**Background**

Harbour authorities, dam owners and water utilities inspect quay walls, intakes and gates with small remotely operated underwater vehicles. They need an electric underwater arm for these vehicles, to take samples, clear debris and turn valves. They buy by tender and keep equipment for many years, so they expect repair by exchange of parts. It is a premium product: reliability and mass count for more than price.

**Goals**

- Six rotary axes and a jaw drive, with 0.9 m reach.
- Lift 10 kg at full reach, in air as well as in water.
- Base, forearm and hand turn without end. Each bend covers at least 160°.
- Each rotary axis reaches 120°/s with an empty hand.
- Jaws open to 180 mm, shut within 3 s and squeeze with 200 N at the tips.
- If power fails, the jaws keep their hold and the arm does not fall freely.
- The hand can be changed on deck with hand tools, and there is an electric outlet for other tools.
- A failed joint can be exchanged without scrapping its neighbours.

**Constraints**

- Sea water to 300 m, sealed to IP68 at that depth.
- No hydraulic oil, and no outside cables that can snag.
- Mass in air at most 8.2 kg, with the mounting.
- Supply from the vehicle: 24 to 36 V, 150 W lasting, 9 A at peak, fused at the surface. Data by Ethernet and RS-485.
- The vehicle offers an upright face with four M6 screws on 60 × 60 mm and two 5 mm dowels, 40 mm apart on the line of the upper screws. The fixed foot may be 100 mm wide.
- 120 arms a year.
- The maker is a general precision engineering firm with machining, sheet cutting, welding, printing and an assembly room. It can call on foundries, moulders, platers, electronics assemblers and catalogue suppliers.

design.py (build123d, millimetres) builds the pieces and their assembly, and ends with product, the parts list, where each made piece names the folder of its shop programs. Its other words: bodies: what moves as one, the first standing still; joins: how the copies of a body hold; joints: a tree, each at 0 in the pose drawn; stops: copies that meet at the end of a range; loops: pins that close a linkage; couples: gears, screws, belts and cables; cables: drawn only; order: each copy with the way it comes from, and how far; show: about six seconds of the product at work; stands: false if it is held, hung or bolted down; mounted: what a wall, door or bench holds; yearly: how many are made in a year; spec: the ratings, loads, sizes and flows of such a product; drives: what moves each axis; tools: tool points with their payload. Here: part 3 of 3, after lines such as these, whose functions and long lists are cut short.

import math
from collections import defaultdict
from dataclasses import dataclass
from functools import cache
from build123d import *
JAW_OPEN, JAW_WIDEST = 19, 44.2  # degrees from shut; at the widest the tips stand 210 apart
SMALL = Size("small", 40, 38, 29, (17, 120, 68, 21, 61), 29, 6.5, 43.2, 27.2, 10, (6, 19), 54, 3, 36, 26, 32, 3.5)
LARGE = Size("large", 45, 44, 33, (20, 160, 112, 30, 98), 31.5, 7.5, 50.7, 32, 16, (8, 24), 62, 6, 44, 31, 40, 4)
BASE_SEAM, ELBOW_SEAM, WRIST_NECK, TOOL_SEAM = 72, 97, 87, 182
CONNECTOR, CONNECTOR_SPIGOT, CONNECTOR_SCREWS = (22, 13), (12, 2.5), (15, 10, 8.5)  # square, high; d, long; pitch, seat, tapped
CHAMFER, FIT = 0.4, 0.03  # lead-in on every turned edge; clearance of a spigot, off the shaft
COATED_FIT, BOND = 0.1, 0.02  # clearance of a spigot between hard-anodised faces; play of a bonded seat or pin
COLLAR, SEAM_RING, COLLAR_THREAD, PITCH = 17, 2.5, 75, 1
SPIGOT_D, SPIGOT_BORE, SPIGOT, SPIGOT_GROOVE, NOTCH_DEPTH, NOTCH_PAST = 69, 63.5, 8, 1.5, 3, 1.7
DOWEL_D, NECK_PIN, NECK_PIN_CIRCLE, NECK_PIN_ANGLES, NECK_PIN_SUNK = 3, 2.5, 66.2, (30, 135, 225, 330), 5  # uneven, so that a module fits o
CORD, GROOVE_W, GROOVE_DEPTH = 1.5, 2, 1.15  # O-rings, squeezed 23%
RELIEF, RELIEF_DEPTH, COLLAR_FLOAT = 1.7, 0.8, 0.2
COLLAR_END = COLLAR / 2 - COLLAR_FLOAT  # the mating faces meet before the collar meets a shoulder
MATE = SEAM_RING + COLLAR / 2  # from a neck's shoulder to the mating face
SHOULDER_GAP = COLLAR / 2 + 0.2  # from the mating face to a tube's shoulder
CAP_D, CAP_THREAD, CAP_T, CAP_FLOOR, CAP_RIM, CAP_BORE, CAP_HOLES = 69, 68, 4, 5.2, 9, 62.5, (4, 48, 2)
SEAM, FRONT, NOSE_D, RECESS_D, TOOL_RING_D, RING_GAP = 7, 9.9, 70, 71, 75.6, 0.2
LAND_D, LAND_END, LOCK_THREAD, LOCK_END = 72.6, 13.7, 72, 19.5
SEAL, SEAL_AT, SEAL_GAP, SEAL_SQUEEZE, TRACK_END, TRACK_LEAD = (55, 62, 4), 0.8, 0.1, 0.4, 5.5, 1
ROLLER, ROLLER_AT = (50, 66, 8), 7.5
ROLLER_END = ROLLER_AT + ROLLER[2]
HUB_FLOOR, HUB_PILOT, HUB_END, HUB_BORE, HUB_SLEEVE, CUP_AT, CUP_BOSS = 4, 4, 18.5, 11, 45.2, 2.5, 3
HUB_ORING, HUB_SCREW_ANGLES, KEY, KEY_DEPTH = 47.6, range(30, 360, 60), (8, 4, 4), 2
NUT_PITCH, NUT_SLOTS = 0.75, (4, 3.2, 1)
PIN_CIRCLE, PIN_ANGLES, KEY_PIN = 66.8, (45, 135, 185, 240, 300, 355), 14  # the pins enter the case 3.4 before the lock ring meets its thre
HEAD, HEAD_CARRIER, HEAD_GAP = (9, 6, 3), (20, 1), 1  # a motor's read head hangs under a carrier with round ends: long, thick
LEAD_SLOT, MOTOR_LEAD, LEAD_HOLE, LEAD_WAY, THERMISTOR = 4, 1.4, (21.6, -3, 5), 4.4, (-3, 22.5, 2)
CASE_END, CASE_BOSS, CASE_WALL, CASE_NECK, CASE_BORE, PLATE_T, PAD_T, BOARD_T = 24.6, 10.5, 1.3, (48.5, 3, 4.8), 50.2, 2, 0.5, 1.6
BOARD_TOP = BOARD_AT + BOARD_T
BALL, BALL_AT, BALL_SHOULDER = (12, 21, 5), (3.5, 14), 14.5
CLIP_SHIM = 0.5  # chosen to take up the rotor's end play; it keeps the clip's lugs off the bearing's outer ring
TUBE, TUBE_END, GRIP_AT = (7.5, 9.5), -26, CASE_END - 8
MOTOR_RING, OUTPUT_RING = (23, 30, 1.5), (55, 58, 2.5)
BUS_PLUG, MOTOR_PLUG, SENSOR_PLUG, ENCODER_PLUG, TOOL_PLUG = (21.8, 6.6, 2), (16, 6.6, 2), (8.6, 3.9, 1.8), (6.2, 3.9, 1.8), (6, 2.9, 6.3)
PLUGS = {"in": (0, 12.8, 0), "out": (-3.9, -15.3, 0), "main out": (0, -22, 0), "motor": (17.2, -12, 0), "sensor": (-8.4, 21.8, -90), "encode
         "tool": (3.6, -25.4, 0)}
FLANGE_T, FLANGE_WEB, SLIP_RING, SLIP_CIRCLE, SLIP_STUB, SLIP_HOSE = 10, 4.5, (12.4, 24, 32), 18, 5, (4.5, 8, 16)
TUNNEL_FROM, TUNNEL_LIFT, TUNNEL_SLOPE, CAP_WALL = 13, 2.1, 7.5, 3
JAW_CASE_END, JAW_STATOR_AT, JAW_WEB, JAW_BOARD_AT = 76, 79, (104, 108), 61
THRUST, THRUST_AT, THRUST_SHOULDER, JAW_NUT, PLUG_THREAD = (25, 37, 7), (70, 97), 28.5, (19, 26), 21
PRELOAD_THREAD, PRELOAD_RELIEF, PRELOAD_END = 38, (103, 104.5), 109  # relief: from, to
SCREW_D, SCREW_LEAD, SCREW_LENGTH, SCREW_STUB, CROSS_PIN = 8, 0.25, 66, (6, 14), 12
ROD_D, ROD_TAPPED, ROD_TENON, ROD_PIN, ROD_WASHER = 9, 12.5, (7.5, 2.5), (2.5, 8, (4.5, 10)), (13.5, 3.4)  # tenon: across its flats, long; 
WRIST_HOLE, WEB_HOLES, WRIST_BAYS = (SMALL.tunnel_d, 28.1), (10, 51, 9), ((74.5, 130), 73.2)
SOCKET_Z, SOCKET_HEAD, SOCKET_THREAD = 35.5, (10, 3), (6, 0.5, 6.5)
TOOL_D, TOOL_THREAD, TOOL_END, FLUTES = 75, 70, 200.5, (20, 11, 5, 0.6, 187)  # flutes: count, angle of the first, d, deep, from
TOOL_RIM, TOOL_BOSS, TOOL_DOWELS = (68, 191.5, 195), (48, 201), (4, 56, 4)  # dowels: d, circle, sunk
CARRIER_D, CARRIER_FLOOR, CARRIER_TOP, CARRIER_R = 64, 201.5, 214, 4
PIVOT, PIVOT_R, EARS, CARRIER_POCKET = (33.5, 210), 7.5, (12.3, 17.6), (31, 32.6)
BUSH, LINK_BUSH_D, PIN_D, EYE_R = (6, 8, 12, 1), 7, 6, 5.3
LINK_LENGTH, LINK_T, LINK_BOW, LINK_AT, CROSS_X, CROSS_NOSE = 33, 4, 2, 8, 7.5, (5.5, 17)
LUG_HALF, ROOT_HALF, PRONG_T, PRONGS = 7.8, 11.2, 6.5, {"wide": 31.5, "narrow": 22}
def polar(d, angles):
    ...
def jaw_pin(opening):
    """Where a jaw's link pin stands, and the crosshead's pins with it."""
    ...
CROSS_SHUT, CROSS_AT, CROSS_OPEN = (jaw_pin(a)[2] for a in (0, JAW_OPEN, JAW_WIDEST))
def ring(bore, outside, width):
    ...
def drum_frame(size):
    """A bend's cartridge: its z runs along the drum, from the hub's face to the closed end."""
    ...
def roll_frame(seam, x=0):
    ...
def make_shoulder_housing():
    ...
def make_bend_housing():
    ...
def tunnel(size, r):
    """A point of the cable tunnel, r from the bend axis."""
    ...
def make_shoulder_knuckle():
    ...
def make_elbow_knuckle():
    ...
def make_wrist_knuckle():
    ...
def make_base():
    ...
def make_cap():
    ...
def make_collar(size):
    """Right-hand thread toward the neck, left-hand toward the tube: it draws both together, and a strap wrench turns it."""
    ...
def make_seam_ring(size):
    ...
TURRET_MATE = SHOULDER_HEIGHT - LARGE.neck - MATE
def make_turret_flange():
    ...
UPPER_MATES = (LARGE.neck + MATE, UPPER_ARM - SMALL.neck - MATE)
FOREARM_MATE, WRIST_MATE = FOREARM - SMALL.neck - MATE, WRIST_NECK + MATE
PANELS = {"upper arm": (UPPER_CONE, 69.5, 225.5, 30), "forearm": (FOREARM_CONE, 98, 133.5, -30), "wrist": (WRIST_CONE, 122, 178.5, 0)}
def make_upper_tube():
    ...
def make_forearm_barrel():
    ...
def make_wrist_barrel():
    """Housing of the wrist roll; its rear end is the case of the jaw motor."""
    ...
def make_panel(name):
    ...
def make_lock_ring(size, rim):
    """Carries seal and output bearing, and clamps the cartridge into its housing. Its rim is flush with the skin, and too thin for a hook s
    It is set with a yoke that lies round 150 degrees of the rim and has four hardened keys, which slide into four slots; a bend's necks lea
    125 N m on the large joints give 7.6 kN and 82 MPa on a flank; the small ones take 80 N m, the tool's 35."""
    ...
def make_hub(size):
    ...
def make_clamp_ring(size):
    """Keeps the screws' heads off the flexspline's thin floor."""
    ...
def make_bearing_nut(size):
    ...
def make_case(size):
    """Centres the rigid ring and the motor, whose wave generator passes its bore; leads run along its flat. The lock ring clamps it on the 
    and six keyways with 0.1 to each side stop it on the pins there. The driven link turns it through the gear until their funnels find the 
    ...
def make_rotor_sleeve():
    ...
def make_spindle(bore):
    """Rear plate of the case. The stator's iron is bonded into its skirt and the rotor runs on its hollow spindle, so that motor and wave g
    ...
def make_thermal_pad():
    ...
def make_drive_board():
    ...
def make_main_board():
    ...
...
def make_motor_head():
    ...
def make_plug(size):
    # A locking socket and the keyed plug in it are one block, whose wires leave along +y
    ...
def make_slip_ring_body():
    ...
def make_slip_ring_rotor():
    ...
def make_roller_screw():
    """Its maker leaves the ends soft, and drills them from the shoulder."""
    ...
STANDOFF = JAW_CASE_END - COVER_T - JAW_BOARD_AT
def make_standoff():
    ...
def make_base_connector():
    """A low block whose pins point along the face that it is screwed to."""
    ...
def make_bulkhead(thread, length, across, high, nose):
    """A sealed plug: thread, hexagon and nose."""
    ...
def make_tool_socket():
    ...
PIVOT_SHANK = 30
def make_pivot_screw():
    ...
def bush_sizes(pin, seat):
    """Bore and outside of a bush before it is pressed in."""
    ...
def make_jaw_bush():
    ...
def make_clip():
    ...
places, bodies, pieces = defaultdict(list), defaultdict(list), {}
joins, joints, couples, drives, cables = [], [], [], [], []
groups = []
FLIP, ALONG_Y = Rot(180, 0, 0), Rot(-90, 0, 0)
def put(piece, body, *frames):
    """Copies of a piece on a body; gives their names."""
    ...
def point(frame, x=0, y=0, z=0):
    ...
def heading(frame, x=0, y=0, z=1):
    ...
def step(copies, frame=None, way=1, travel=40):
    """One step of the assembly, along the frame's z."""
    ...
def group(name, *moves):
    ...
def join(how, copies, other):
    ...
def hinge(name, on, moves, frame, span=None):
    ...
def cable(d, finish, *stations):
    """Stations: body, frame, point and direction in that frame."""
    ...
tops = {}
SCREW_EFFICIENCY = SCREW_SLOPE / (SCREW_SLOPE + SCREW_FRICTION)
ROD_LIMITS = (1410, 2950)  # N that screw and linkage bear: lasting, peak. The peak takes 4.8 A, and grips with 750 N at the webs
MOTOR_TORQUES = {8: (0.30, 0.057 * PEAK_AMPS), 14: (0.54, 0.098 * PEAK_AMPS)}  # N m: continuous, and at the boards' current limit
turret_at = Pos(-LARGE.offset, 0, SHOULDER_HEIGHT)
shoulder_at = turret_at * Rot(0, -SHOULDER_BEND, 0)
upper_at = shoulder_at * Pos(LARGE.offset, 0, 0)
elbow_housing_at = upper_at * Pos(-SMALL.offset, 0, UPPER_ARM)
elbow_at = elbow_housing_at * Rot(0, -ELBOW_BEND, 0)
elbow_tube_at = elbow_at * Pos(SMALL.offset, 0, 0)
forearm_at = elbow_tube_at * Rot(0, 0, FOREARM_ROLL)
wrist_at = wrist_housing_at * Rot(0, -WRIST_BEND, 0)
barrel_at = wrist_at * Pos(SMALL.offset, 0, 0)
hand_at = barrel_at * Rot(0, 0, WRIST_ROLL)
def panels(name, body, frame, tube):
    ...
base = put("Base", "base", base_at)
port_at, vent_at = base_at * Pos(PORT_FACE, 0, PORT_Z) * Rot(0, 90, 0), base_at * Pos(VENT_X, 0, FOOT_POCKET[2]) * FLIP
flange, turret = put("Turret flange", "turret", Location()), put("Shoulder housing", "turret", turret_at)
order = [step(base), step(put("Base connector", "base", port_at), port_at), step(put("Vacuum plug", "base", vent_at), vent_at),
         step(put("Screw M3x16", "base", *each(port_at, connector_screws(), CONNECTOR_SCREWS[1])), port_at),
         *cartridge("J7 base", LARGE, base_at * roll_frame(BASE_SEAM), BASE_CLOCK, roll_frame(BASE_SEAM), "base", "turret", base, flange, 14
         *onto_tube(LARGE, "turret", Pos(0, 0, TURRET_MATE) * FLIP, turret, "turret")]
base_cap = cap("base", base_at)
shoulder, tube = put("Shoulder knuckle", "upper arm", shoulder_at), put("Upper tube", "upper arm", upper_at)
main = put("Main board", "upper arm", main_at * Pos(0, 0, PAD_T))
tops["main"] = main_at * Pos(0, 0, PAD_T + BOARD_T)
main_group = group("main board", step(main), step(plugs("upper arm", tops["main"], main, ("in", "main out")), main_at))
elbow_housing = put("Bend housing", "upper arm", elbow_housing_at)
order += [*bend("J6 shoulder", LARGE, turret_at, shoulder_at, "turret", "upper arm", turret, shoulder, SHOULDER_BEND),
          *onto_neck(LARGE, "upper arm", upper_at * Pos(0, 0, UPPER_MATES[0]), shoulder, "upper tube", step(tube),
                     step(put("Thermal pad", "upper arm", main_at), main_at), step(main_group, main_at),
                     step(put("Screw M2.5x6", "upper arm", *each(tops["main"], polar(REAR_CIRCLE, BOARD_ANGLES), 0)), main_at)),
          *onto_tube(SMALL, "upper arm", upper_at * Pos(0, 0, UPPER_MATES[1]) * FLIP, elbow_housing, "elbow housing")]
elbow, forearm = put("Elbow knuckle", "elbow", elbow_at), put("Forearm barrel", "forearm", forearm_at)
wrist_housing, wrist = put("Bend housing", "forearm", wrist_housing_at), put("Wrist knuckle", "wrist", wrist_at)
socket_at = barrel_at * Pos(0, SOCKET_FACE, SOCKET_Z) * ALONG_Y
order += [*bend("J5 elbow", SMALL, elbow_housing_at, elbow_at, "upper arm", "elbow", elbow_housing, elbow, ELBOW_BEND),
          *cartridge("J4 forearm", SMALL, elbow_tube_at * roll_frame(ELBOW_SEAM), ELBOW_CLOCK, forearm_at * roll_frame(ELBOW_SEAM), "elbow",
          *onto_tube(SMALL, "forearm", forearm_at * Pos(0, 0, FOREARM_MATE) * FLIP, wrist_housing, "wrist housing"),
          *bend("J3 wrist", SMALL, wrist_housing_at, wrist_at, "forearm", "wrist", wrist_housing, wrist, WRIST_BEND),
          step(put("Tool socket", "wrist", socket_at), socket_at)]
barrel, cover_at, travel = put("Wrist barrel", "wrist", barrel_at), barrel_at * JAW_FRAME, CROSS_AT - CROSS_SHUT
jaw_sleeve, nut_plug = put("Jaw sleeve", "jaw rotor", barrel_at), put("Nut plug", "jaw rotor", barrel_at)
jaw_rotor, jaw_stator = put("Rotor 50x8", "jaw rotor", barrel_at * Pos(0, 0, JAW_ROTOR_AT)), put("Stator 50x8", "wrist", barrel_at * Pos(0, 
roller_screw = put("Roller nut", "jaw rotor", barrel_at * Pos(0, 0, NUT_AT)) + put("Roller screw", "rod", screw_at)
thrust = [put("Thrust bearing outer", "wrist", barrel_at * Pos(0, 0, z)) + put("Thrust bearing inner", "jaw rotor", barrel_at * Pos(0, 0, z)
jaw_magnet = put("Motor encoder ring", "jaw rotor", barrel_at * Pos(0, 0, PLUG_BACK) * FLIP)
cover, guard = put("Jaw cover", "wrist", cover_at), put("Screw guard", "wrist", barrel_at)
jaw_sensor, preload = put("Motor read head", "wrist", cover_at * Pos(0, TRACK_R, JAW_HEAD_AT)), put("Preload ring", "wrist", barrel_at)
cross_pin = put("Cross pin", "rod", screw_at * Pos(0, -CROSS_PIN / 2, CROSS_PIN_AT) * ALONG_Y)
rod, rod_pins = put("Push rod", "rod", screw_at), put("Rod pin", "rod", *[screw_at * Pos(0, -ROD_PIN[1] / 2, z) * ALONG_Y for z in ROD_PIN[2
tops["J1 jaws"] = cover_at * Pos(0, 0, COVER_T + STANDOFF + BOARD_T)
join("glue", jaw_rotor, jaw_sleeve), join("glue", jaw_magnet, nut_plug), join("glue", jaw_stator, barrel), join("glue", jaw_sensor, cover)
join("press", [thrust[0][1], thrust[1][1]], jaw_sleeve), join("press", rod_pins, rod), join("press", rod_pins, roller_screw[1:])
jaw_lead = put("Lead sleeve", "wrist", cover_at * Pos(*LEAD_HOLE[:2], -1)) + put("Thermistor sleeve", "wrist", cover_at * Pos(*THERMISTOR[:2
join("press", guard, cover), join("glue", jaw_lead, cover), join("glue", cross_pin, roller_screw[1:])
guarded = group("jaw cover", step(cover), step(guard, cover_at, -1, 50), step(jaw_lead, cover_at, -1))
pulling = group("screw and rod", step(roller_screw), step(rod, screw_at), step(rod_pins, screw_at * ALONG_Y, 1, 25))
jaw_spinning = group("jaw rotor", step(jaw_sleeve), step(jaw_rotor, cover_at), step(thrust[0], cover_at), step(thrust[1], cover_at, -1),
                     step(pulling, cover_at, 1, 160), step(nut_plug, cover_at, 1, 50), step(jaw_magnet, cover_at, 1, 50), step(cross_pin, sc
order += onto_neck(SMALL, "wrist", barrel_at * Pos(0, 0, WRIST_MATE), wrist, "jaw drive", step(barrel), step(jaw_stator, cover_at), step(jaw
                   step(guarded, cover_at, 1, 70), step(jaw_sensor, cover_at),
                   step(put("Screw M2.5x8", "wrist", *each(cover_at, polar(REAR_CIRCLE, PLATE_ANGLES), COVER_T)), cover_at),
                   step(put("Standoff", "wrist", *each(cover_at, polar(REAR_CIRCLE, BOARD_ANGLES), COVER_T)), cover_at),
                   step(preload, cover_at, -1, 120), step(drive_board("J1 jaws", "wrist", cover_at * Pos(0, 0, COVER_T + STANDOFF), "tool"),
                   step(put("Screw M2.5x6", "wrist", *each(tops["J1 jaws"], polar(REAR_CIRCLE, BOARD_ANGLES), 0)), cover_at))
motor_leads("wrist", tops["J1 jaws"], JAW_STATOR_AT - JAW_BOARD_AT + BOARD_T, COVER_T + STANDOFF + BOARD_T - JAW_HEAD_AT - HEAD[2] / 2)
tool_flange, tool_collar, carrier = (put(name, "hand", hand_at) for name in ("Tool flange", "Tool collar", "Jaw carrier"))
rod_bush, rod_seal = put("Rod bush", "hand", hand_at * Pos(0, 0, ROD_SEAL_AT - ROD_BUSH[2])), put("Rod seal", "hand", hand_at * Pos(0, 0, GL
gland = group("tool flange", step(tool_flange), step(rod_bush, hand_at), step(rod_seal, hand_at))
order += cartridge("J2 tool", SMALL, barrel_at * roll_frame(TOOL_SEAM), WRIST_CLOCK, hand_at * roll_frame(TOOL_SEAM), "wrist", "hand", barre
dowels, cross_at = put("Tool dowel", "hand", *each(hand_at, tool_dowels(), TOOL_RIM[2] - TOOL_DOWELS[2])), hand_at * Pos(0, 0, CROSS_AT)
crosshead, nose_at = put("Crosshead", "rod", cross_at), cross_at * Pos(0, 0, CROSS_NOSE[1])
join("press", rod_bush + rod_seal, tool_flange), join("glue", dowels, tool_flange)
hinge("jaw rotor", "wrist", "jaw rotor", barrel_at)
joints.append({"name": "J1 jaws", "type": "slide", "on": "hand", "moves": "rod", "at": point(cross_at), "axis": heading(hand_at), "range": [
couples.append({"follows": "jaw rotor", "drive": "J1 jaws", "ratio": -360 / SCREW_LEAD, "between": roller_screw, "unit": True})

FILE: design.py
pull, peak_pull = (min(math.floor(torque * 2000 * math.pi / SCREW_LEAD * SCREW_EFFICIENCY), limit) for torque, limit in zip(MOTOR_TORQUES[8], ROD_LIMITS))
drives.append({"joint": "J1 jaws", "by": jaw_stator + jaw_rotor, "rated": pull, "peak": peak_pull, "speed": 10, "brake": False, "with": "J2 tool"})


def loop(first, second, frame):
    loops.append({"between": [first, second], "at": point(frame), "axis": heading(frame)})


loops, linkage, pivots = [], [step(crosshead)], []
pin_x, pin_z, _ = jaw_pin(JAW_OPEN)
for name, turn in (("narrow", 0), ("wide", 180)):
    side, body = hand_at * Rot(0, 0, turn), f"{name} jaw"
    pivot, jaw_eye, cross_eye = (side * Pos(x, 0, z) * ALONG_Y for x, z in (PIVOT, (pin_x, pin_z), (CROSS_X, CROSS_AT)))
    top = pivot * Rot(turn, 0, 0)
    jaw = put(body.capitalize(), body, side * Pos(PIVOT[0], 0, PIVOT[1]) * Rot(0, JAW_OPEN, 0))
    bushes = put("Jaw bush", body, *[pivot * Rot(a, 0, 0) * Pos(0, 0, -ROOT_HALF) for a in (0, 180)])
    pins = put("Link pin", body, jaw_eye) + put("Link pin", "rod", cross_eye)
    join("press", bushes, jaw), join("glue", pins[:1], jaw), join("glue", pins[1:], crosshead)
    link_at = side * Pos(CROSS_X, 0, CROSS_AT) * Rot(0, math.degrees(math.atan2(pin_x - CROSS_X, pin_z - CROSS_AT)), 0) * Rot(90, 0, 0)
    fitted = group(body, step(jaw), step(bushes[:1], pivot, -1), step(bushes[1:], pivot), step(pins[:1], pivot))
    linkage += [step(pins[1:], pivot), step(fitted, side * Rot(0, 70, 0), 1, 50)]
    pivots.append(step(put("Pivot screw", "hand", top * Pos(0, 0, PIVOT_SHANK - EARS[0])), top, 1, 60))
    hinge(body, "hand", body, pivot)
    for way, facing, z in ((1, Location(), -LINK_AT - LINK_T), (-1, FLIP, LINK_AT)):
        link, middle = f"{name} link {'front' if way > 0 else 'back'}", Pos(0, 0, way * (LINK_AT + LINK_T / 2))
        hinge(link, body, link, jaw_eye * middle)
        loop(link, "rod", cross_eye * middle)
        ends = [(on, eye * facing * Pos(0, 0, PIN_HALF)) for on, eye in ((body, jaw_eye), ("rod", cross_eye))]
        plate, eyes = put("Link", link, link_at * Pos(0, 0, z)), put("Link bush", link, *[link_at * Pos(0, y, z) for y in (0, LINK_LENGTH)])
        join("press", eyes, plate)
        linkage += [step(group(link, step(plate), step(eyes, pivot)), pivot, way), step([put("Link washer", on, end)[0] for on, end in ends], pivot, way),
                    step([put("Screw M4x8", on, end * Pos(0, 0, 1))[0] for on, end in ends], pivot, way)]
order += [step(dowels, hand_at), step(carrier, hand_at, 1, 50), step(group("jaws", *linkage), hand_at, 1, 60), *pivots,
          step(put("Rod washer", "rod", nose_at), hand_at), step(put("Screw M5x30", "rod", nose_at * Pos(0, 0, ROD_WASHER[1])), hand_at)]
order += [base_cap, *panels("upper arm", "upper arm", upper_at, tube), *panels("forearm", "forearm", forearm_at, forearm), *panels("wrist", "wrist", barrel_at, barrel)]

# Supply: one rail, 24 to 36 V from the vehicle, 150 W (6.3 A at 24 V, 9 A at peak), fused at the surface. A stop holds the arm under power;
# the emergency stop cuts the rail. The bus carries it with RS-485 and Ethernet from the base connector to J7's board and on, board to board:
# through slip ring 1 to J6, the main board, J5 and J4; through slip ring 2 to J3, J1 and J2. J1's board feeds the tool socket by the blue lead,
# through a switch that limits it to 0.9 A. The tool's pair is a line of its own, behind a transceiver that stands 70 V, two resistors and two
# suppressors; J1's controller passes its messages on, so a flooded tool can't reach the drives' bus.
# Each drive board makes 12 V, 0.1 A for its gate drivers and 3.3 V, 0.2 A for its logic and encoders. Its three half bridges feed its motor
# with 11 A at peak by six red leads of AWG 20, two a phase, each in a contact of its own (5.5 A). The motor's encoder (grey, five wires) and the
# winding's thermistor (white, two) end in the sensor plug, the output's encoder (grey, five) in the encoder plug, one wire of AWG 32 to a contact.
# The axes reach their 120 degrees a second on 36 V, and the jaws shut in 2.5 s at 2400 rpm. Braking feeds the rail; above 38 V the drive shorts its
# windings instead. There is no friction brake and no fan: without supply the jaws' screw holds the grip, three transistors on each board keep
# the windings shorted, and the fully loaded arm sinks at some 12 degrees a second.
# The main board makes 3.3 V, 0.4 A for the controller, the Ethernet and the climate sensor.
# The bus is a loose bundle of fine-stranded PTFE wires without a jacket: six of AWG 24 (1.1 across, 3 A each at peak) and a pair of AWG 28
# (0.7 across), with two more pairs as far as the main board. It is drawn as one cable
# A slip ring has twelve leads, one for each contact of a bus plug: its rings for the supply are bridged in pairs inside it
# Bus and motor leads are threaded with bare contacts, which then click into their plugs; the order shows the plugs alone
BUS_Z, BUS_BOW, NOTCH_SLOPE = {"small": 2, "large": 2.7}, 0.9, 25


def bus(size, *stations):
    cable(size.bus, "black plastic", *stations)


def arc(body, frame, at, way, side, radius, angle):
    """Stations from a point, going this way and bending to that side."""
    at, way, side, count = Vector(at), Vector(way).normalized(), Vector(side).normalized(), math.ceil(angle / 45)
    return [(body, frame, at + (way * s + side * (1 - c)) * radius, way * c + side * s) for c, s in polar(2, [angle * k / count for k in range(count + 1)])]


def backward(stations):
    return [(body, frame, at, -Vector(way)) for body, frame, at, way in stations[::-1]]


def service_loop(body, frame, d, start, end):
    """Spare length round a frame's axis, from one angle and height to another, by which a board is plugged before its module goes in."""
    sweep, rise, count = end[0] - start[0], end[1] - start[1], math.ceil(abs(end[0] - start[0]) / 60)
    spots = polar(d, [start[0] + sweep * k / count for k in range(count + 1)])
    return [(body, frame, (x, y, start[1] + rise * k / count), (-y * math.radians(sweep), x * math.radians(sweep), rise)) for k, (x, y) in enumerate(spots)]


def mouth(plug, size):
    return Vector(PLUGS[plug][0], PLUGS[plug][1] + BUS_PLUG[1] / 2, BUS_Z[size.name])


def leaving(name, body, size, plug="out"):
    """From a board's outgoing plug into the hole at its centre."""
    at = mouth(plug, size)
    down = backward(arc(body, tops[name], (0, 0, at.Z - size.bend), (0, 0, 1), (at.X, at.Y, 0), size.bend, 90))
    return [(body, tops[name], at, (-at.X, -at.Y, 0)), *down]


def arriving(name, body, size, side, angle):
    """Into a board's incoming plug, by a bend from that side."""
    return backward(arc(body, tops[name], mouth("in", size), (0, 1, 0), side, size.bend, angle))


def from_neck(name, body, size):
    return [(body, tops[name], (0, size.radius + 1, -10), (0, -1, 0.7)), *arriving(name, body, size, (0, 0, -1), NOTCH_SLOPE)]


def through_bend(name, size, fixed, moving, knuckle_at):
    """Along the bend's axis and out by the knuckle's tunnel. The wires are laid straight at mid-range and gripped at the board only,
    so that each twists by itself, a quarter turn either way, over the 100 mm to the tunnel's end."""
    along = (tunnel(size, 1) - tunnel(size, 0)).normalized()
    outward, slope = Vector(along.X, 0, along.Z).normalized(), math.radians(TUNNEL_SLOPE)
    level = tunnel(size, size.bend * (1 + math.sin(slope)) - BUS_BOW).Y + size.bend * math.cos(slope)
    return [*leaving(name, fixed, size), *arc(moving, knuckle_at, Vector(0, level, 0) - outward * BUS_BOW, (0, -1, 0), outward, size.bend, 90 + TUNNEL_SLOPE),
            (moving, knuckle_at, tunnel(size, size.radius + 14), along)]


def into_slip_ring(name, fixed, size):
    return [*leaving(name, fixed, size), (fixed, tops[name], (0, 0, -size.gear_back - BOARD_TOP), (0, 0, -1))]


def out_of_slip_ring(body, out):
    return body, out, (0, 0, -SLIP_RING[2]), (0, 0, -1)


jaw_top, web_z = tops["J1 jaws"], JAW_CASE_END - JAW_WEB[1] - 1
bus(LARGE, ("base", port_at, (0, 0, -CONNECTOR_SPIGOT[1]), (0, 0, -1)), *arriving("J7 base", "base", LARGE, (0, 0, -1), 18))
bus(LARGE, *into_slip_ring("J7 base", "base", LARGE))
bus(LARGE, out_of_slip_ring("turret", roll_frame(BASE_SEAM)), ("turret", turret_at, (42, 10, -19), (-0.5, 1, 0.2)), *arriving("J6 shoulder", "turret", LARGE, (0, 0, -1), NOTCH_SLOPE))
bus(LARGE, *through_bend("J6 shoulder", LARGE, "turret", "upper arm", shoulder_at), *service_loop("upper arm", upper_at, 62, (-60, 52), (205, 56)),
    *arriving("main", "upper arm", LARGE, (-1, 0, 0.3), 90))
bus(SMALL, *leaving("main", "upper arm", SMALL, "main out"), ("upper arm", elbow_housing_at, (SMALL.offset, 0, -SMALL.neck - 6), (0, 0, 1)), *from_neck("J5 elbow", "upper arm", SMALL))
bus(SMALL, *through_bend("J5 elbow", SMALL, "upper arm", "elbow", elbow_at), *service_loop("elbow", elbow_tube_at, 67, (-85, 54), (120, 48)),
    ("elbow", tops["J4 forearm"], (-4, 29.5, 0), (1, -0.8, 0.3)), *arriving("J4 forearm", "elbow", SMALL, (2, 0, -1), 10))
bus(SMALL, *into_slip_ring("J4 forearm", "elbow", SMALL))
bus(SMALL, out_of_slip_ring("forearm", forearm_at * roll_frame(ELBOW_SEAM)), *from_neck("J3 wrist", "forearm", SMALL))
bus(SMALL, *through_bend("J3 wrist", SMALL, "forearm", "wrist", wrist_at), *service_loop("wrist", barrel_at, 65, (-40, 50), (290, 55)),
    *arriving("J1 jaws", "wrist", SMALL, (-1, 0, 0.4), 60))
bus(SMALL, ("wrist", jaw_top, mouth("out", SMALL), (1, 0.2, 0.5)), ("wrist", jaw_top, (10, -2, 9), (0.3, 1, 0.2)),
    *backward(arc("wrist", jaw_top, (0, WRIST_HOLE[1], -1.5), (0, 0, 1), (0.9, -1, 0), SMALL.bend, 90)),
    *arc("wrist", cover_at, (0, WRIST_HOLE[1], web_z), (0, 0, -1), (-1, -0.15, 0), SMALL.bend, 90), *service_loop("wrist", barrel_at, 62, (-70, 119), (-410, 123)),
    *arriving("J2 tool", "wrist", SMALL, (1, 0, 0.1), 90))
cable(2, "blue plastic", *arc("wrist", jaw_top, (*PLUGS["tool"][:2], TOOL_PLUG[2]), (0, 0, 1), (0.8, 1, 0), 6, 90), *service_loop("wrist", barrel_at, 28, (95, 45), (-560, 37)),
      ("wrist", socket_at, (0, 0, -SOCKET_THREAD[2]), (0, 0, 1)))


# ================================================================ the pieces
# Threads, pilots, keyways and the seats of bearings, pins and bushes are masked when a piece is hard-anodised. Where the sea wets them they
# then get a thin sealed coat that leaves their fit, and go together with an insulating PTFE paste, so that no bare aluminium meets stainless steel
BLACK, AL, AL7 = "#1d1d1f anodised", "aluminium 6061-T6", "aluminium 7075-T6"


def thread(male, d, pitch, start, end, frame=Location()):  # those between a collar and its tube are cut left-handed and listed like the others
    return {"male": male, "d": d, "pitch": pitch, "from": point(frame, z=start), "to": point(frame, z=end)}


def made(name, material, finish, *threads):
    pieces[name] = {"folder": name.lower().replace(" ", "_"), "material": material, "finish": finish, **({"threads": list(threads)} if threads else {})}


def bought(name, what, grams=None, material=None, finish=None, **more):
    pieces[name] = {"bought": what, **{k: v for k, v in dict(grams=grams, material=material, finish=finish).items() if v}, **more}


def lock_thread(size, frame):
    return thread(False, size.d(LOCK_THREAD), PITCH, LAND_END + 0.2, LOCK_END + 0.5, frame)


def cap_thread(end, frame):
    return thread(False, CAP_THREAD, PITCH, end - CAP_T, end - CAP_RIM, frame)


def neck_thread(size, way, shoulder):
    return thread(True, size.d(COLLAR_THREAD), PITCH, way * (shoulder + MATE), way * (shoulder + 1 + RELIEF), Pos(size.offset, 0))


def tube_thread(size, way, mate):
    return thread(True, size.d(COLLAR_THREAD), PITCH, mate, mate - way * (SHOULDER_GAP - RELIEF))


made("Base", AL, BLACK, lock_thread(LARGE, roll_frame(BASE_SEAM)), cap_thread(BASE_SEAM + SEAM, roll_frame(BASE_SEAM)))
for name, size in (("Shoulder housing", LARGE), ("Bend housing", SMALL)):
    made(name, AL, BLACK, lock_thread(size, drum_frame(size)), cap_thread(size.hub + size.back, drum_frame(size)), neck_thread(size, -1, size.neck))
made("Shoulder knuckle", AL, BLACK, neck_thread(LARGE, 1, LARGE.neck))
made("Elbow knuckle", AL, BLACK, lock_thread(SMALL, roll_frame(ELBOW_SEAM, SMALL.offset)))
made("Wrist knuckle", AL, BLACK, neck_thread(SMALL, 1, WRIST_NECK))
made("Turret flange", AL, BLACK, tube_thread(LARGE, 1, TURRET_MATE))
made("Upper tube", AL, BLACK, tube_thread(LARGE, -1, UPPER_MATES[0]), tube_thread(SMALL, 1, UPPER_MATES[1]))
made("Forearm barrel", AL, BLACK, tube_thread(SMALL, 1, FOREARM_MATE))
made("Wrist barrel", AL, BLACK, tube_thread(SMALL, -1, WRIST_MATE), lock_thread(SMALL, roll_frame(TOOL_SEAM)), thread(False, PRELOAD_THREAD, NUT_PITCH, JAW_WEB[1], PRELOAD_RELIEF[1]))
made("Cap", AL, BLACK, thread(True, CAP_THREAD, PITCH, CAP_RIM, CAP_T + RELIEF))
for name in PANELS:
    made(f"{name.capitalize()} panel", "PC", "#f47a20 plastic")
    pieces[f"{name.capitalize()} panel"]["flexible"] = True
for size in (LARGE, SMALL):
    n, d, (gear, ratio, *gear_grams) = size.name, size.d, size.gear
    made(f"Collar {n}", AL, BLACK, *[thread(False, d(COLLAR_THREAD), PITCH, way * COLLAR_END, way * RELIEF) for way in (-1, 1)])
    made(f"Seam ring {n}", "acetal (POM)", "#2b2b2e plastic")
    made(f"Lock ring {n}", AL, BLACK, thread(True, d(LOCK_THREAD), PITCH, LOCK_END, LAND_END + RELIEF))
    made(f"Hub {n}", AL7, BLACK, thread(True, d(ROLLER[0]), NUT_PITCH, HUB_END, ROLLER_END + 0.1))  # the sea wets only its anodised rim
    made(f"Bearing nut {n}", AL7, "aluminium", thread(False, d(ROLLER[0]), NUT_PITCH, ROLLER_END, HUB_END))
    made(f"Drive case {n}", AL, "aluminium")
    made(f"Clamp ring {n}", "stainless steel 304", "stainless steel")
    bought(f"Friction shim {n}", f"diamond-coated friction shim 0.15 for gear size {gear}", 0.5, "steel C45", "steel")
    for part, grams in zip(("Circular spline", "Flexspline", "Wave generator"), gear_grams):
        bought(f"{part} {n}", f"strain wave gear set CSG-{gear}-{ratio}-2A, one-piece wave generator", grams, "alloy steel 42CrMo4", "steel")
    # At 300 m with the full load the base's bearing has a static safety of 1.6, and lasts 0.7 million turns; the arm is serviced after 10 000
    for part, grams in (("outer", 0.55), ("inner", 0.45)):
        bought(f"Output bearing {n} {part}", f"crossed roller bearing CRBS{d(ROLLER[0]):.0f}8V, full complement, {d(ROLLER[0]):.0f} x {d(ROLLER[1]):.0f} x 8", round(grams * (99 if size is LARGE else 88)), "bearing steel 100Cr6", "steel")
    bought(f"Lip seal {n}", f"spring-energised rotary lip seal of carbon-filled PTFE, 150 bar, {d(SEAL[0]):.0f} x {d(SEAL[1]):.0f} x 4", 4, "PTFE", "#202020 plastic", flexible=True)
    bought(f"Output encoder ring {n}", f"absolute magnetic encoder ring {d(OUTPUT_RING[0]):.0f} x {d(OUTPUT_RING[1]):.0f} x 2.5", 3, None, "#3a3a3a plastic")
    for part, bore in (("Lock", d(LAND_D) - 2 * GROOVE_DEPTH), ("Hub", d(HUB_ORING)), ("Spigot", d(SPIGOT_D) - 2 * GROOVE_DEPTH)):
        bought(f"{part} O-ring {n}", f"ORING {math.floor(bore)}x1.5", material="rubber NBR")
bought("Cap O-ring", f"ORING {math.floor(CAP_D - 2 * GROOVE_DEPTH)}x1.5", material="rubber NBR")
for stack, stator_grams, rotor_grams in ((14, 103, 32), (8, 56, 20)):
    for part, grams, finish in (("Stator", stator_grams, "copper"), ("Rotor", rotor_grams, "blackened steel")):
        bought(f"{part} 50x{stack}", f"frameless brushless motor ILM 50x{stack:02d}, 24 to 48 V, {MOTOR_TORQUES[stack][0]:.2f} N m, two leads a phase", grams, None, finish)
made("Lock ring tool", AL, BLACK, thread(True, LOCK_THREAD, PITCH, LOCK_END, LAND_END + RELIEF))
for name in ("Rotor sleeve", "Spindle", "Tool spindle", "Jaw cover", "Screw guard"):
    made(name, AL7, "aluminium")
made("Jaw sleeve", AL7, "aluminium", thread(False, PLUG_THREAD, PITCH, THRUST_AT[0], NUT_AT))
made("Nut plug", AL7, "aluminium", thread(True, PLUG_THREAD, PITCH, NUT_AT, THRUST_AT[0] - 0.2 + RELIEF))
made("Preload ring", AL7, "aluminium", thread(True, PRELOAD_THREAD, NUT_PITCH, PRELOAD_RELIEF[1], PRELOAD_END))
made("Tool flange", AL, BLACK)
made("Tool collar", AL, BLACK, thread(False, TOOL_THREAD, PITCH, TOOL_END, TOOL_RIM[2] - 1))
made("Jaw carrier", AL, BLACK, thread(True, TOOL_THREAD, PITCH, TOOL_RIM[2], CARRIER_FLOOR - RELIEF))
for name in ("Crosshead", "Link", "Wide jaw", "Narrow jaw"):
    made(name, AL, BLACK)
for name in ("Push rod", "Link pin", "Rod washer"):  # cold-drawn bar
    made(name, "stainless steel 316", "stainless steel")
made("Thermal pad", "silicone", "#9fb4c8 plastic")
made("Drive board", "FR4", "green")
made("Main board", "FR4", "green")

SCREWS = {"M2.5x6": "ISO7380", "M2.5x8": "ISO7380", "M2.5x10": "ISO7380", "M2.5x12": "ISO4762", "M3x12": "ISO4762", "M3x14": "ISO4762", "M3x16": "ISO7380", "M4x8": "ISO7380", "M4x10": "ISO10642", "M5x10": "ISO4762", "M5x30": "ISO10642"}
for name, standard in SCREWS.items():
    # The cap screws, all in the dry, are 12.9; the others are stainless. Every screw and threaded ring is set with thread locker
    bought(f"Screw {name}", f"{standard} {name}", **({"finish": "blackened steel"} if standard == "ISO4762" else {"material": "stainless steel 316", "finish": "stainless steel"}))
for name, what, grams in (("Key pin", "3 x 14", 0.77), ("Neck pin", "2.5 x 8", 0.3), ("Cross pin", "3 x 12", 0.65)):
    bought(name, f"hardened dowel pin ISO 8734 {what}", grams, "bearing steel 100Cr6", "steel")
bought("Rod pin", "heavy-duty coiled spring pin ISO 8748 2.5 x 8", 0.25, "spring steel", "blackened steel")  # 5.5 kN in double shear
bought("Tool dowel", "ISO2338 4x8", material="stainless steel 316")
for part in ("outer", "inner"):
    bought(f"Rotor bearing {part}", "BEARING 6801")
    bought(f"Thrust bearing {part}", "angular contact bearing 71805, 25 x 37 x 7", 14 if part == "outer" else 7, "bearing steel 100Cr6", "steel")
bought("Key", "parallel key DIN 6885 A 4 x 4 x 8", 0.9, "steel C45", "steel")
bought("Circlip", "circlip DIN 471 12 x 1", 0.5, "spring steel", "blackened steel", flexible=True)
bought("Rotor shim", "shim ring 12 x 14.5 x 0.5", 0.2, "stainless steel 304", "steel")
bought("Hub liner", "nylon bush 10 x 11 x 6", 0.1, "PA6", "#f2eedd plastic")
bought("Lead sleeve", "neoprene cable sleeve 4.4 x 5 x 3", 0.02, "rubber CR", "black rubber")
bought("Thermistor sleeve", "neoprene cable sleeve 1 x 2 x 4", 0.01, "rubber CR", "black rubber")
for name, size in (("Cable grip", SMALL), ("Cable grip large", LARGE)):
    bought(name, f"split rubber grommet {size.bus:g} x 8 x 4", 0.2, "rubber NBR", "black rubber")
bought("Motor encoder ring", "magnetic encoder ring 23 x 30 x 1.5", 2, None, "#3a3a3a plastic")
bought("Read head", "magnetic encoder read head, 3.3 V, SPI", 0.6, None, "#27408b plastic")
bought("Motor read head", "magnetic encoder read head on a carrier 20 x 6, 3.3 V, SPI", 0.8, None, "#27408b plastic")
bought("Bus plug", "Pico-Lock 1.5 socket and plug, 12 ways", 0.6, None, "#202020 plastic")
bought("Motor plug", "Pico-Lock 2.0 socket and plug, 6 ways", 0.7, None, "#202020 plastic")
bought("Sensor plug", "JST SUR socket and plug, 8 ways", 0.12, None, "#ece6d4 plastic")
bought("Encoder plug", "JST SUR socket and plug, 5 ways", 0.09, None, "#ece6d4 plastic")
bought("Tool plug", "JST SH upright socket and plug, 4 ways", 0.15, None, "#ece6d4 plastic")
for part, grams in (("body", 7), ("rotor", 4)):
    bought(f"Slip ring {part}", "capsule slip ring 12.4 x 27, 12 ways: 6 of 4 A, 6 of 2 A", grams, None, "#202020 plastic")  # three ways for each pole, six for signals
bought("Slip ring hose", "silicone hose 4.5 x 8 x 16", 0.6, "silicone", "black rubber")
for part, grams in (("nut", 45), ("screw", 27)):
    bought(f"Roller {part}", "recirculating roller screw 8 x 0.25", grams, "bearing steel 100Cr6", "steel")
bought("Standoff", "hexagon standoff M2.5 x 12, male and female", 1.2, "brass C360", "brass", threads=[thread(True, 2.5, 0.45, 0, -8), thread(False, 2.5, 0.45, STANDOFF, STANDOFF - 7.5)])
bought("Base connector", "wet-mate right-angle flange connector with O-ring, 8 ways, 10 A", 32, "stainless steel 316", "blackened steel")
bought("Tool socket", "flush bulkhead socket M6 x 0.5 with O-ring and blanking plug, 4 ways", 3, "stainless steel 316", "blackened steel", threads=[thread(True, *SOCKET_THREAD[:2], 0, -SOCKET_THREAD[2])])
bought("Vacuum plug", "sealing plug M6 with O-ring", 4, "stainless steel 316", "stainless steel", threads=[thread(True, 6, 1, 0, -8)])
bought("Pivot screw", "shoulder screw 6 x 30, M5 x 5", 10, "stainless steel 316", "stainless steel", threads=[thread(True, 5, 0.8, -PIVOT_SHANK, -PIVOT_SHANK - 5)])
bought("Jaw bush", "flanged polymer bush 6 x 8 x 9", 0.4, "acetal (POM)", "#f2eedd plastic")
bought("Link bush", "PPS bush 6 x 7 x 4", 0.07, "PPS-GF40", "#f2eedd plastic")
bought("Link washer", "polymer washer 4.3 x 11 x 1", 0.1, "acetal (POM)", "#f2eedd plastic")
bought("Rod bush", "PPS bush 9 x 11 x 4", 0.2, "PPS-GF40", "#f2eedd plastic")
bought("Rod seal", "U-cup rod seal 9 x 13 x 3", 0.2, "rubber NBR", "black rubber")


def copies(name, shape):
    return [at * shape for at in places[name]]


if __name__ == "__main__":
    assembly = Compound(children=[
        *copies("Base", make_base()),  # Base
        *copies("Turret flange", make_turret_flange()),  # Turret flange
        *copies("Shoulder housing", make_shoulder_housing()),  # Shoulder housing
        *copies("Shoulder knuckle", make_shoulder_knuckle()),  # Shoulder knuckle
        *copies("Upper tube", make_upper_tube()),  # Upper tube
        *copies("Bend housing", make_bend_housing()),  # Bend housing
        *copies("Elbow knuckle", make_elbow_knuckle()),  # Elbow knuckle
        *copies("Forearm barrel", make_forearm_barrel()),  # Forearm barrel
        *copies("Wrist knuckle", make_wrist_knuckle()),  # Wrist knuckle
        *copies("Wrist barrel", make_wrist_barrel()),  # Wrist barrel
        *copies("Cap", make_cap()),  # Cap
        *copies("Cap O-ring", make_o_ring(CAP_D - 2 * GROOVE_DEPTH)),  # Cap O-ring
        *copies("Upper arm panel", make_panel("upper arm")),  # Upper arm panel
        *copies("Forearm panel", make_panel("forearm")),  # Forearm panel
        *copies("Wrist panel", make_panel("wrist")),  # Wrist panel
        *copies("Collar large", make_collar(LARGE)),  # Collar large
        *copies("Seam ring large", make_seam_ring(LARGE)),  # Seam ring large
        *copies("Spigot O-ring large", make_o_ring(LARGE.d(SPIGOT_D) - 2 * GROOVE_DEPTH)),  # Spigot O-ring large
        *copies("Lock ring large", make_lock_ring(LARGE, 2 * LARGE.radius)),  # Lock ring large
        *copies("Lock O-ring large", make_o_ring(LARGE.d(LAND_D) - 2 * GROOVE_DEPTH)),  # Lock O-ring large
        *copies("Lip seal large", make_lip_seal(LARGE.d(SEAL[0]), LARGE.d(SEAL[1]), SEAL[2])),  # Lip seal large
        *copies("Output bearing large outer", make_roller_race(LARGE, True)),  # Output bearing large outer
        *copies("Output bearing large inner", make_roller_race(LARGE, False)),  # Output bearing large inner
        *copies("Hub large", make_hub(LARGE)),  # Hub large
        *copies("Hub O-ring large", make_o_ring(LARGE.d(HUB_ORING))),  # Hub O-ring large
        *copies("Bearing nut large", make_bearing_nut(LARGE)),  # Bearing nut large
        *copies("Output encoder ring large", ring(LARGE.d(OUTPUT_RING[0]), LARGE.d(OUTPUT_RING[1]), OUTPUT_RING[2])),  # Output encoder ring large
        *copies("Drive case large", make_case(LARGE)),  # Drive case large
        *copies("Flexspline large", make_flexspline(LARGE)),  # Flexspline large
        *copies("Friction shim large", make_shim(LARGE)),  # Friction shim large
        *copies("Clamp ring large", make_clamp_ring(LARGE)),  # Clamp ring large
        *copies("Circular spline large", make_circular_spline(LARGE)),  # Circular spline large
        *copies("Wave generator large", make_wave_generator(LARGE)),  # Wave generator large
        *copies("Collar small", make_collar(SMALL)),  # Collar small
        *copies("Seam ring small", make_seam_ring(SMALL)),  # Seam ring small
        *copies("Spigot O-ring small", make_o_ring(SMALL.d(SPIGOT_D) - 2 * GROOVE_DEPTH)),  # Spigot O-ring small
        *copies("Lock ring small", make_lock_ring(SMALL, 2 * SMALL.radius)),  # Lock ring small
        *copies("Lock ring tool", make_lock_ring(SMALL, TOOL_RING_D)),  # Lock ring tool
        *copies("Lock O-ring small", make_o_ring(SMALL.d(LAND_D) - 2 * GROOVE_DEPTH)),  # Lock O-ring small
        *copies("Lip seal small", make_lip_seal(SMALL.d(SEAL[0]), SMALL.d(SEAL[1]), SEAL[2])),  # Lip seal small
        *copies("Output bearing small outer", make_roller_race(SMALL, True)),  # Output bearing small outer
        *copies("Output bearing small inner", make_roller_race(SMALL, False)),  # Output bearing small inner
        *copies("Hub small", make_hub(SMALL)),  # Hub small
        *copies("Hub O-ring small", make_o_ring(SMALL.d(HUB_ORING))),  # Hub O-ring small
        *copies("Bearing nut small", make_bearing_nut(SMALL)),  # Bearing nut small
        *copies("Output encoder ring small", ring(SMALL.d(OUTPUT_RING[0]), SMALL.d(OUTPUT_RING[1]), OUTPUT_RING[2])),  # Output encoder ring small
        *copies("Drive case small", make_case(SMALL)),  # Drive case small
        *copies("Flexspline small", make_flexspline(SMALL)),  # Flexspline small
        *copies("Friction shim small", make_shim(SMALL)),  # Friction shim small
        *copies("Clamp ring small", make_clamp_ring(SMALL)),  # Clamp ring small
        *copies("Circular spline small", make_circular_spline(SMALL)),  # Circular spline small
        *copies("Wave generator small", make_wave_generator(SMALL)),  # Wave generator small
        *copies("Stator 50x14", make_stator(14)),  # Stator 50x14
        *copies("Rotor 50x14", make_rotor(14)),  # Rotor 50x14
        *copies("Stator 50x8", make_stator(8)),  # Stator 50x8
        *copies("Rotor 50x8", make_rotor(8)),  # Rotor 50x8
        *copies("Rotor sleeve", make_rotor_sleeve()),  # Rotor sleeve
        *copies("Rotor bearing outer", make_race(BALL, True)),  # Rotor bearing outer
        *copies("Rotor bearing inner", make_race(BALL, False)),  # Rotor bearing inner
        *copies("Spindle", make_spindle(TUBE[0])),  # Spindle
        *copies("Tool spindle", make_spindle(ROD_WAY)),  # Tool spindle
        *copies("Circlip", make_clip()),  # Circlip
        *copies("Rotor shim", ring(BALL[0] + 0.1, BALL_SHOULDER, CLIP_SHIM)),  # Rotor shim
        *copies("Hub liner", ring(HUB_BORE - 1, HUB_BORE - BOND, 6)),  # Hub liner
        *copies("Lead sleeve", ring(LEAD_WAY, LEAD_HOLE[2] - BOND, PLATE_T + 1)),  # Lead sleeve
        *copies("Thermistor sleeve", ring(THERMISTOR[2] - 1, THERMISTOR[2] - BOND, COVER_T + 1)),  # Thermistor sleeve
        *copies("Cable grip", ring(SMALL.bus, TUBE[0] + 0.5, 4)),  # Cable grip
        *copies("Cable grip large", ring(LARGE.bus, TUBE[0] + 0.5, 4)),  # Cable grip large
        *copies("Motor encoder ring", ring(*MOTOR_RING)),  # Motor encoder ring
        *copies("Read head", make_block(HEAD)),  # Read head
        *copies("Motor read head", make_motor_head()),  # Motor read head
        *copies("Thermal pad", make_thermal_pad()),  # Thermal pad
        *copies("Drive board", make_drive_board()),  # Drive board
        *copies("Main board", make_main_board()),  # Main board
        *copies("Bus plug", make_plug(BUS_PLUG)),  # Bus plug
        *copies("Motor plug", make_plug(MOTOR_PLUG)),  # Motor plug
        *copies("Sensor plug", make_plug(SENSOR_PLUG)),  # Sensor plug
        *copies("Encoder plug", make_plug(ENCODER_PLUG)),  # Encoder plug
        *copies("Tool plug", make_block(TOOL_PLUG)),  # Tool plug
        *copies("Slip ring body", make_slip_ring_body()),  # Slip ring body
        *copies("Slip ring rotor", make_slip_ring_rotor()),  # Slip ring rotor
        *copies("Slip ring hose", ring(*SLIP_HOSE)),  # Slip ring hose
        *copies("Base connector", make_base_connector()),  # Base connector
        *copies("Vacuum plug", make_bulkhead(6, 8, 10, 4, (6, 0.5))),  # Vacuum plug
        *copies("Tool socket", make_tool_socket()),  # Tool socket
        *copies("Key", make_key()),  # Key
        *copies("Key pin", make_dowel(DOWEL_D, KEY_PIN)),  # Key pin
        *copies("Neck pin", make_dowel(NECK_PIN, 8)),  # Neck pin
        *copies("Cross pin", make_dowel(DOWEL_D, CROSS_PIN)),  # Cross pin
        *copies("Rod pin", make_dowel(ROD_PIN[0] + 2 * FIT, ROD_PIN[1])),  # Rod pin
        *copies("Tool dowel", make_dowel(TOOL_DOWELS[0], 2 * TOOL_DOWELS[2])),  # Tool dowel
        *copies("Jaw sleeve", make_jaw_sleeve()),  # Jaw sleeve
        *copies("Nut plug", make_nut_plug()),  # Nut plug
        *copies("Preload ring", make_preload_ring()),  # Preload ring
        *copies("Roller nut", ring(SCREW_D + 0.1, *JAW_NUT)),  # Roller nut
        *copies("Roller screw", make_roller_screw()),  # Roller screw
        *copies("Thrust bearing outer", make_race(THRUST, True)),  # Thrust bearing outer
        *copies("Thrust bearing inner", make_race(THRUST, False)),  # Thrust bearing inner
        *copies("Jaw cover", make_jaw_cover()),  # Jaw cover
        *copies("Screw guard", make_screw_guard()),  # Screw guard
        *copies("Standoff", make_standoff()),  # Standoff
        *copies("Push rod", make_push_rod()),  # Push rod
        *copies("Rod bush", ring(*bush_sizes(*ROD_BUSH[:2]), ROD_BUSH[2])),  # Rod bush
        *copies("Rod seal", make_lip_seal(*ROD_SEAL)),  # Rod seal
        *copies("Rod washer", make_rod_washer()),  # Rod washer
        *copies("Tool flange", make_tool_flange()),  # Tool flange
        *copies("Tool collar", make_tool_collar()),  # Tool collar
        *copies("Jaw carrier", make_carrier()),  # Jaw carrier
        *copies("Crosshead", make_crosshead()),  # Crosshead
        *copies("Link", make_link()),  # Link
        *copies("Link bush", ring(*bush_sizes(PIN_D - BOND, LINK_BUSH_D), LINK_T)),  # Link bush
        *copies("Link pin", make_link_pin()),  # Link pin
        *copies("Link washer", ring(4.3, 11, 1)),  # Link washer
        *copies("Wide jaw", make_wide_jaw()),  # Wide jaw
        *copies("Narrow jaw", make_narrow_jaw()),  # Narrow jaw
        *copies("Jaw bush", make_jaw_bush()),  # Jaw bush
        *copies("Pivot screw", make_pivot_screw()),  # Pivot screw
        *copies("Screw M2.5x6", make_screw("ISO7380", 2.5, 6)),  # Screw M2.5x6
        *copies("Screw M2.5x8", make_screw("ISO7380", 2.5, 8)),  # Screw M2.5x8
        *copies("Screw M2.5x10", make_screw("ISO7380", 2.5, 10)),  # Screw M2.5x10
        *copies("Screw M2.5x12", make_screw("ISO4762", 2.5, 12)),  # Screw M2.5x12
        *copies("Screw M3x12", make_screw("ISO4762", 3, 12)),  # Screw M3x12
        *copies("Screw M3x14", make_screw("ISO4762", 3, 14)),  # Screw M3x14
        *copies("Screw M3x16", make_screw("ISO7380", 3, 16)),  # Screw M3x16
        *copies("Screw M4x8", make_screw("ISO7380", 4, 8)),  # Screw M4x8
        *copies("Screw M4x10", make_screw("ISO10642", 4, 10)),  # Screw M4x10
        *copies("Screw M5x10", make_screw("ISO4762", 5, 10)),  # Screw M5x10
        *copies("Screw M5x30", make_screw("ISO10642", 5, 30)),  # Screw M5x30
    ])

AXES = ("J7 base", "J6 shoulder", "J5 elbow", "J4 forearm", "J3 wrist", "J2 tool", "J1 jaws")
SHOW = [(-35, 22, -50, -47, -50, -28, 16, 1.6), (-35, 34, -52, -47, -60, -28, 16, 0.7), (-35, 34, -52, -47, -60, -28, -7, 0.8),
        (-35, 34, -52, -47, -60, 152, -7, 1.0), (60, -10, -70, 45, 10, 152, -7, 1.5), (0, 0, 0, 0, 0, 0, 0, 1.4)]

product = {
    "name": "Seven-function electric underwater arm",
    "yearly": 120,
    "pieces": pieces,
    "bodies": dict(bodies),
    "joins": joins,
    "joints": joints,
    "loops": loops,
    "couples": couples,
    "stops": [{"joint": "J1 jaws", "at": z - CROSS_AT, "between": pair} for z, pair in ((CROSS_SHUT, crosshead + tool_flange), (CROSS_OPEN, cross_pin + nut_plug))],
    # The 10 kg at full reach are a lift of 30 s at most, between the rated and the peak torque of gears that fit these drums; 4.5 kg may be held there
    # without end. The windings' thermistors warn the pilot at 110 C, and the controller lowers the load at 125 C
    "drives": drives,
    "tools": [{"on": carrier[0], "at": point(hand_at, z=320), "payload_kg": 10}],
    "cables": cables,
    "order": groups + order,
    "stands": False,
    "mounted": base,
    "show": [{"move": dict(zip(AXES, pose)), "seconds": seconds} for *pose, seconds in SHOW],
    "spec": {"grams": 8200, "volts": 24, "watts": 150, "ip": 68},
}
